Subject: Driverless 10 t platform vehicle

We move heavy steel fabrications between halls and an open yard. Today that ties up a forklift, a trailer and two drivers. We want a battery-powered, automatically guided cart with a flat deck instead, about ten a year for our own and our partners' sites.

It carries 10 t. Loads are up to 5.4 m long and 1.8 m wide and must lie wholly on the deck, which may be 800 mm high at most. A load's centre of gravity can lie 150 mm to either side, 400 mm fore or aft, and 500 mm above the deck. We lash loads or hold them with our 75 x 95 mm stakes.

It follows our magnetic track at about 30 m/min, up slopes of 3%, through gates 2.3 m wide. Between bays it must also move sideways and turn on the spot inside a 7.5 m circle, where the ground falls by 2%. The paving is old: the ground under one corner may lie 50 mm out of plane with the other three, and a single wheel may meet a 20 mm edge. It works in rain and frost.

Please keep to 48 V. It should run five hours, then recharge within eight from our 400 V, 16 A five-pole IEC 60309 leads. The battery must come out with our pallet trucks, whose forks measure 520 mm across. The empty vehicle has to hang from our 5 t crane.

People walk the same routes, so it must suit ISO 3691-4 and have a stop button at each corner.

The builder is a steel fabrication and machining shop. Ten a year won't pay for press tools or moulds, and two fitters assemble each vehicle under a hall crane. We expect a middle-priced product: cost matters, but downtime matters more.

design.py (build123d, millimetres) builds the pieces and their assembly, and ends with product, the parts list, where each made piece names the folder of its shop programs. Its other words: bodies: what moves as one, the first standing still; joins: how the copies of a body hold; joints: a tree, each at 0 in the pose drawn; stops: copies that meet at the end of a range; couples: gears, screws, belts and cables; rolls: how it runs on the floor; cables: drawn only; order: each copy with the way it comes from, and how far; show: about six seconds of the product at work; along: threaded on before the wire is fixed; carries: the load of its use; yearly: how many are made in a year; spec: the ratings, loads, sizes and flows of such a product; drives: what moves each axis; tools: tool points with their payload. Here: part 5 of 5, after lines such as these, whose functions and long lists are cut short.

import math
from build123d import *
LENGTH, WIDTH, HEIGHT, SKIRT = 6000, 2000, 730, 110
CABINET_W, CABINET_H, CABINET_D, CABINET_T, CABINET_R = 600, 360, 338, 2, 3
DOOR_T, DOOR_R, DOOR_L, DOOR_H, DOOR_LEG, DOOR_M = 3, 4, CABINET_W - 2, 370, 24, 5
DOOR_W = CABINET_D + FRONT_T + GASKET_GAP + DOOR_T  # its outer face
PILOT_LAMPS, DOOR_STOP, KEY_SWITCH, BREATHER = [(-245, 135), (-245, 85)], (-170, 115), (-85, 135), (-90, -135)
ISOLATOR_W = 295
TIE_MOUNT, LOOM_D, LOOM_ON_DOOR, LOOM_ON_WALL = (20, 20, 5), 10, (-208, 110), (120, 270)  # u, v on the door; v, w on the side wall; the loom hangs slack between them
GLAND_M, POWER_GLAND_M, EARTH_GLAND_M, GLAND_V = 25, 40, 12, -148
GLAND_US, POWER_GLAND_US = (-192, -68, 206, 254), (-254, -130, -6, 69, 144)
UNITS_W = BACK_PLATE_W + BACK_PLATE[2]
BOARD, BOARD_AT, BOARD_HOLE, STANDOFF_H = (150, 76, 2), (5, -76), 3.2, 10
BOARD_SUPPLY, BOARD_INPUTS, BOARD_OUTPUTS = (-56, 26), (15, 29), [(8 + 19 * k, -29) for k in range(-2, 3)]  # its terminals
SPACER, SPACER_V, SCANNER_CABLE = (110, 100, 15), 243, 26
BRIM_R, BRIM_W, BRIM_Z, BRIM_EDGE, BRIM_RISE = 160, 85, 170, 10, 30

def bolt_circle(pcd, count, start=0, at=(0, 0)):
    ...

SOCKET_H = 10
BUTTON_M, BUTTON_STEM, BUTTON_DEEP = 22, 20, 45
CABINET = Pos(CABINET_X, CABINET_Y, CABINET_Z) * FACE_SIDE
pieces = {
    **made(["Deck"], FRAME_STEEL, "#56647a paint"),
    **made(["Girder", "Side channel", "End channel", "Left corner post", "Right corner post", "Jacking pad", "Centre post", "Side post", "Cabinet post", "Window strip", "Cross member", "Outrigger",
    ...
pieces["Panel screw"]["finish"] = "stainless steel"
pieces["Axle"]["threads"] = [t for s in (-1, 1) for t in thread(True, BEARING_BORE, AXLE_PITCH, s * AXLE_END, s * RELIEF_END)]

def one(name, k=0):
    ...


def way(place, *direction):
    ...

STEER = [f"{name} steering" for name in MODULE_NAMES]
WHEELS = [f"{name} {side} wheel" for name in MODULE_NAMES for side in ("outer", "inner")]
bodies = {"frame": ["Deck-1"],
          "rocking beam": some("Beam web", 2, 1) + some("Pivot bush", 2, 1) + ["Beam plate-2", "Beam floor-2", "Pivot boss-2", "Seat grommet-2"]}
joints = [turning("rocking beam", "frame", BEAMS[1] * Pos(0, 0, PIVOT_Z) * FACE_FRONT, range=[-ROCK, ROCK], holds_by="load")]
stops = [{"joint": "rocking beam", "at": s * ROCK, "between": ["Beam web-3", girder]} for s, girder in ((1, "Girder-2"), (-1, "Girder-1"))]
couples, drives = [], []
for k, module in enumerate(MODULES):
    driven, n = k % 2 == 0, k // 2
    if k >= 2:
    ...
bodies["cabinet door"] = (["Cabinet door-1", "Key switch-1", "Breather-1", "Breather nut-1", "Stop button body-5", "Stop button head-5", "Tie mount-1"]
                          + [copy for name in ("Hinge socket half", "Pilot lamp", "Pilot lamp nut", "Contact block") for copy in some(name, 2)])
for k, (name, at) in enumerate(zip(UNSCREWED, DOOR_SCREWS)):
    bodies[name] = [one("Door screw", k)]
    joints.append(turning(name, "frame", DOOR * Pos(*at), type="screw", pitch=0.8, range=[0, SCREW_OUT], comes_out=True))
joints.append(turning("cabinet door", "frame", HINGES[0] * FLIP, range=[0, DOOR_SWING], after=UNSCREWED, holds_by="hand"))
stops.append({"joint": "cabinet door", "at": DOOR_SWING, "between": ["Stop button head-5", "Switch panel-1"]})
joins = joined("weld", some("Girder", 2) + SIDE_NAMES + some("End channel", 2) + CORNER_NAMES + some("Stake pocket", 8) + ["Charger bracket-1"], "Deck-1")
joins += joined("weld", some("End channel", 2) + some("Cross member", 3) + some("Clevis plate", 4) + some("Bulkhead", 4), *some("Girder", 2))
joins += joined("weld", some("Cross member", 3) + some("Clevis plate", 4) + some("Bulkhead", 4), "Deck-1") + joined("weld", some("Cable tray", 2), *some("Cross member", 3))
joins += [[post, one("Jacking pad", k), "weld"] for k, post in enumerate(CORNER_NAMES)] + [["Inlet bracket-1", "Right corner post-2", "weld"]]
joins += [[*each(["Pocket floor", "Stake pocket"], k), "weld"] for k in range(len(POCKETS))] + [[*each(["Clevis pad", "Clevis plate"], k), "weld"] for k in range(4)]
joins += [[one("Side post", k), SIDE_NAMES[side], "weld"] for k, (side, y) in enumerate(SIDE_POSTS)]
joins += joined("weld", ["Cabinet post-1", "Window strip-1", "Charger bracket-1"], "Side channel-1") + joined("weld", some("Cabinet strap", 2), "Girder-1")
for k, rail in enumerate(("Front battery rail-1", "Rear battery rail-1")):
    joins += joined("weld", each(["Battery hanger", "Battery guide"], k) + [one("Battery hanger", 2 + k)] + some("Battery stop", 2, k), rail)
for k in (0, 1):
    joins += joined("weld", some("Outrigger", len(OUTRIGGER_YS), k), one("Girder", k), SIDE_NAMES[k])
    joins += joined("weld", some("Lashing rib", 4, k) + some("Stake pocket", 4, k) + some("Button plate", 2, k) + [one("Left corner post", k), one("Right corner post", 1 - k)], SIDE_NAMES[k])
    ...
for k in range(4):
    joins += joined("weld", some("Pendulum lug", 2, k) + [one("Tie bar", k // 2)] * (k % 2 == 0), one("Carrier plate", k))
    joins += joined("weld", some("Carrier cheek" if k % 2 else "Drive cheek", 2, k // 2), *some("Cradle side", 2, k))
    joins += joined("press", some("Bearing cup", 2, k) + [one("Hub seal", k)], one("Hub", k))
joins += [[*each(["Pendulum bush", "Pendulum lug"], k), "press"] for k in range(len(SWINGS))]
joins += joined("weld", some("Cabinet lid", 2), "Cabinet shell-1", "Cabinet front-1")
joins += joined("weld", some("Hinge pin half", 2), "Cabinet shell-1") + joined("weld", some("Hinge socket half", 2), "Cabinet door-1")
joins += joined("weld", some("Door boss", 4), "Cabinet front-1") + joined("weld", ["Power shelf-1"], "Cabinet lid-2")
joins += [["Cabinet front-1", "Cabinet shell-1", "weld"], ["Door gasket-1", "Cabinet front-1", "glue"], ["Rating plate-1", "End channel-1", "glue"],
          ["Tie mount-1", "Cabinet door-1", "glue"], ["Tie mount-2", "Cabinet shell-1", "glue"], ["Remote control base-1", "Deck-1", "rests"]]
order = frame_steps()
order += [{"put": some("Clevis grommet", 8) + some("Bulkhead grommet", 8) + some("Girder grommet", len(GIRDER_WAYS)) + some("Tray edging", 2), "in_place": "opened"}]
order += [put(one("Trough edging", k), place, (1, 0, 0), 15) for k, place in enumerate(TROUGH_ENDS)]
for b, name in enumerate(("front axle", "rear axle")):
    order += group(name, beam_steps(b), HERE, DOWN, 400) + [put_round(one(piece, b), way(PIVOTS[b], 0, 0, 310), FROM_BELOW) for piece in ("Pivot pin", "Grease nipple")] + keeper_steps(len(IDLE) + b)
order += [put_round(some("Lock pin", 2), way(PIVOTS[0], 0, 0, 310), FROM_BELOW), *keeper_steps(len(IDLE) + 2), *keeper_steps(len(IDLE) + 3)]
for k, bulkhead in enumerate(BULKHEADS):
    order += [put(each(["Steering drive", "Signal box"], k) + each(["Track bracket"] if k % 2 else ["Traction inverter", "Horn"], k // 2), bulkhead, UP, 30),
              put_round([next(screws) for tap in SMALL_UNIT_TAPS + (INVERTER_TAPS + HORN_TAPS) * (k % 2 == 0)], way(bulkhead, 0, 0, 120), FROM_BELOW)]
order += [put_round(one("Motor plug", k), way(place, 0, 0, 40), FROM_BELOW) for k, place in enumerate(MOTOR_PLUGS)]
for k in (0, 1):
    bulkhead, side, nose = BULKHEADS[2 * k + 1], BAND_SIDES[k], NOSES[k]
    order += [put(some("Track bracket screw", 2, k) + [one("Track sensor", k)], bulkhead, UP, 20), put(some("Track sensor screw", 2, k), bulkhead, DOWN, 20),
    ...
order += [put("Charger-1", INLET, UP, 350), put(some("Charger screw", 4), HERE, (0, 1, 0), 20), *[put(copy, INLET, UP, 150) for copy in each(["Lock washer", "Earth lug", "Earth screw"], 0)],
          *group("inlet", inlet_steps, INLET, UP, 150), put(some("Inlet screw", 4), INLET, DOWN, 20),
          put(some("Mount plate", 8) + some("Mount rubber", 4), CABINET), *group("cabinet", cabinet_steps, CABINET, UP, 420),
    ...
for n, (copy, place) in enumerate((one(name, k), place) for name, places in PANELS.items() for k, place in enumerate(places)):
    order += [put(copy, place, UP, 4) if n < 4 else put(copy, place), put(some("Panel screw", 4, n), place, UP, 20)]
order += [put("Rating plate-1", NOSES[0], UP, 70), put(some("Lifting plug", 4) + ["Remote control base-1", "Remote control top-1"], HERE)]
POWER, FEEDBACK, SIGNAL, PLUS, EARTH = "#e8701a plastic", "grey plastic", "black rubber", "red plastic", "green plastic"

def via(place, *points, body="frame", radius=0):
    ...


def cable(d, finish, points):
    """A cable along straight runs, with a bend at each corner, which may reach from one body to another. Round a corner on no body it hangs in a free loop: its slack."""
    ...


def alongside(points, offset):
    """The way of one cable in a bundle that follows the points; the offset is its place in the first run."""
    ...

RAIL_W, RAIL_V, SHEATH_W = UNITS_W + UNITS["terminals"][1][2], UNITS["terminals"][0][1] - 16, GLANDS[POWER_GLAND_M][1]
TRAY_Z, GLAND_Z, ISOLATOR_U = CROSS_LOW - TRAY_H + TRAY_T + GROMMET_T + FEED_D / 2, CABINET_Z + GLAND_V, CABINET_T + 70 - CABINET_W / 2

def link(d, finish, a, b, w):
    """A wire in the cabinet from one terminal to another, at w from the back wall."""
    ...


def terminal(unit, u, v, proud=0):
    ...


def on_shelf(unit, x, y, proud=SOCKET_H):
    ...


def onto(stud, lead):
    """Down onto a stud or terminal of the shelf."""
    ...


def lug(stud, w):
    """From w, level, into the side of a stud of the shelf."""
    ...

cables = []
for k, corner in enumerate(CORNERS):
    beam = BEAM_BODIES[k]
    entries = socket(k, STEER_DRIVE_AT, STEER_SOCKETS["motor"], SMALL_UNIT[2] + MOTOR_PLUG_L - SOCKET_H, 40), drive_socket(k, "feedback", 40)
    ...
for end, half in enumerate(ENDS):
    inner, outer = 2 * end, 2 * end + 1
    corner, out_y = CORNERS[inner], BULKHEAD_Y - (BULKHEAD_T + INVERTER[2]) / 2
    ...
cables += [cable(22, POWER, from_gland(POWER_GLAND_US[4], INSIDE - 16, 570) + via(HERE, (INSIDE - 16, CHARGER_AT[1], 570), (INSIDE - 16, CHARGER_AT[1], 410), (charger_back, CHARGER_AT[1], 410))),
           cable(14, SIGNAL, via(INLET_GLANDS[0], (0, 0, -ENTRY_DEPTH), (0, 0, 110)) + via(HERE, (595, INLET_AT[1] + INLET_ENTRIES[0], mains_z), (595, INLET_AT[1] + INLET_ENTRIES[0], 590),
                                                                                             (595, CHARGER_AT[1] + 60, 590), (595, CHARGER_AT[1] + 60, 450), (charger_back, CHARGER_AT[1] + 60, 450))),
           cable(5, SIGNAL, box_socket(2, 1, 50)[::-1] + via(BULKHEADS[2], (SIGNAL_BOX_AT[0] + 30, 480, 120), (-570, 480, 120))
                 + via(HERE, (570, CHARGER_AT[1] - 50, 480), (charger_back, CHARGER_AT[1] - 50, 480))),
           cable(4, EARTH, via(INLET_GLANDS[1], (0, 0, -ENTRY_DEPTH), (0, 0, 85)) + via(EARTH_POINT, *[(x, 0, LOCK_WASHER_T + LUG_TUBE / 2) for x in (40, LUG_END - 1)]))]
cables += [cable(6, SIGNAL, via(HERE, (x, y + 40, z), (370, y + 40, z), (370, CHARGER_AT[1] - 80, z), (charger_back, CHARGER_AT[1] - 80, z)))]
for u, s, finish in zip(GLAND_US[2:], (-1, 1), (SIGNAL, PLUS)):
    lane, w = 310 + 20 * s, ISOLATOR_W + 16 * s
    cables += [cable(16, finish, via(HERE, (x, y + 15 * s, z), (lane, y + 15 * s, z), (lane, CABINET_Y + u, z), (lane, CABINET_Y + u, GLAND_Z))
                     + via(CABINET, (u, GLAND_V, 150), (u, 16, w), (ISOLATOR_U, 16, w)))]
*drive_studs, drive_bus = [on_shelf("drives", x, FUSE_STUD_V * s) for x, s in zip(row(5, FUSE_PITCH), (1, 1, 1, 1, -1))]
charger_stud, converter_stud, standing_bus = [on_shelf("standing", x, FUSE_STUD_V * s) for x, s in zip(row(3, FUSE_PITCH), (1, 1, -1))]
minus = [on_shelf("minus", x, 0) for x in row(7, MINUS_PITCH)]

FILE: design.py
for u, plus_stud, n in zip(POWER_GLAND_US, drive_studs + [charger_stud], (0, 2, 3, 4, 6)):  # inside its gland a feed parts into its two cores
    cables += [cable(10, PLUS, via(CABINET, (u, GLAND_V + 6, SHEATH_W), (u, GLAND_V + 6, 50), (u, plus_stud[1] - SOCKET_H / 2, 130), *lug(plus_stud, 170))),
               cable(10, SIGNAL, via(CABINET, (u, GLAND_V - 6, SHEATH_W), (u, GLAND_V - 6, 90), *lug(minus[n], 150)))]
fuse_in, fuse_on, fuse_out = [terminal("fuse", u, 0, SOCKET_H) for u in (-30, 5, 30)]
contactor_out, contactor_in = [terminal("contactor", u, 0, SOCKET_H) for u in (-18, 18)]
converter_minus, converter_plus, converter_out = [terminal("converter", u, v) for u, v in ((45, -28), (25, -28), (-20, 28))]
board_w = UNITS_W + STANDOFF_H + BOARD[2] + 10
board_supply, board_inputs, *board_outputs = [(BOARD_AT[0] + u, BOARD_AT[1] + v, board_w) for u, v in (BOARD_SUPPLY, BOARD_INPUTS, *BOARD_OUTPUTS)]
cables += [cable(13, SIGNAL, via(CABINET, (ISOLATOR_U, -16, ISOLATOR_W - 16), (minus[1][0], -16, ISOLATOR_W - 16), *onto(minus[1], 60))),
           cable(13, PLUS, via(CABINET, (ISOLATOR_U, -16, ISOLATOR_W + 16), (-100, -16, ISOLATOR_W + 16), (*fuse_in[:2], 150), fuse_in)), link(13, PLUS, fuse_out, contactor_in, 160),
           cable(13, PLUS, via(CABINET, contactor_out, (*contactor_out[:2], 190), *onto(drive_bus, 60))), cable(9, PLUS, via(CABINET, fuse_on, (*fuse_on[:2], 200), *onto(standing_bus, 45))),
           cable(5, PLUS, via(CABINET, converter_plus, (*converter_plus[:2], 145), (110, -100, 145), *onto(converter_stud, 22))),
           cable(5, SIGNAL, via(CABINET, converter_minus, (*converter_minus[:2], 133), (minus[5][0], -108, 133), *onto(minus[5], 24))),
           cable(7, PLUS, via(CABINET, converter_out, (*converter_out[:2], 150), *onto(on_shelf("branches", 12, 21, 0), 35))),
           cable(8, PLUS, via(CABINET, *onto(on_shelf("branches", -20, 21, 0), 35)[::-1], (-216, RAIL_V, 150), (-216, RAIL_V, RAIL_W))),
           link(6, SIGNAL, terminal("terminals", 10, -16), board_supply, 100), *[link(5, SIGNAL, out, terminal("terminals", u, -16), 90) for out, u in zip(board_outputs, (25, 40, 70, 82, 94))],
           link(6, SIGNAL, terminal("plc", 30, -36), board_inputs, 190), link(5, SIGNAL, terminal("safety", 28, -25), terminal("contactor", 0, 22), 200),
           link(6, SIGNAL, terminal("safety", 28, 0), terminal("relay", -10, 0), 155), link(6, SIGNAL, terminal("relay", 0, -36), terminal("terminals", 67, 16), 160),
           link(6, FEEDBACK, terminal("terminals", -5, 16), terminal("safety", -10, -36), 175),
           link(5, SIGNAL, terminal("plc", 40, 25), terminal("safety", -28, 25), 150), link(5, SIGNAL, terminal("safety", 28, 25), terminal("computer", -40, 38), 150),
           *[link(5, SIGNAL, terminal("terminals", u, 16), terminal(unit, at, -36), 155) for unit, u, at in (("plc", -105, -30), ("safety", 15, -28), ("computer", 145, 35))]]
loom_u, door_w, tied = LOOM_ON_DOOR[0], DOOR_W - DOOR_T, TIE_MOUNT[2] + LOOM_D / 2
wall_u, back, loom_top, loom_low = CABINET_T - CABINET_W / 2 + tied, door_w - BUTTON_DEEP, 150, 45
loom = (via(CABINET, (loom_u, loom_top, back), (loom_u, loom_top, door_w - tied), (loom_u, loom_low, door_w - tied), body="cabinet door", radius=3 * LOOM_D)
        + via(CABINET, (loom_u, loom_low, 200), (wall_u, loom_low, 200), (wall_u, loom_low, LOOM_ON_WALL[1]), (wall_u, 165, LOOM_ON_WALL[1]), (wall_u, 165, 120),
              (-225, RAIL_V + 32, 120), (-225, RAIL_V + 32, RAIL_W), radius=3 * LOOM_D))
for n, (at, place) in enumerate(zip([*PILOT_LAMPS, DOOR_STOP, KEY_SWITCH], bolt_circle(6, 4, 135))):
    line, w = alongside(loom, Vector(way(CABINET, *place, 0))), back - 15 - 6 * n
    cables += [cable(4, SIGNAL, via(CABINET, (*at, back), (*at, w), (loom_u + place[0], loom_top + place[1], w), body="cabinet door") + line[1:])]


CRAB = 90


def steer_to(*angles):
    return dict(zip(STEER, angles))


product = {
    "name": "Heavy-load flat platform AGV, 10 t",
    "yearly": 10,
    "pieces": pieces,
    "bodies": bodies,
    "joins": joins,
    "joints": joints,
    "stops": stops,
    "couples": couples,
    "drives": drives,
    "rolls": {"along": [0, -1, 0], "wheels": [[name, one("Wheel tread", k)] for k, name in enumerate(WHEELS)]},
    # The load is spread over the deck. The centre of 10 t may lie 150 to either side and 400 before or behind the middle: a wheel then carries 2,750 kg,
    # and 3,450 of its 3,800 when it brakes while crabbing down a 2% fall with the load's centre 500 above the deck. The load stands here at the middle
    "tools": [{"on": "Deck-1", "at": [0, 0, HEIGHT], "payload_kg": 10000}],
    "carries": [{"on": ["Deck-1"], "newtons": 98100}],
    "cables": cables,
    "order": order,
    "show": [{"move": {"roll": 1100}, "seconds": 2}, {"move": steer_to(-CRAB, CRAB, -CRAB, CRAB), "seconds": 3.3}, {"move": steer_to(0, 0, 0, 0), "seconds": 3.3}, {"move": {"roll": 0}, "seconds": 2}],
    "spec": {"size": [LENGTH + 2 * (SPACER[2] + BRIM_W + BRIM_R), WIDTH, None], "grams": 4300000, "volts": 48, "run_hours": 5},
}
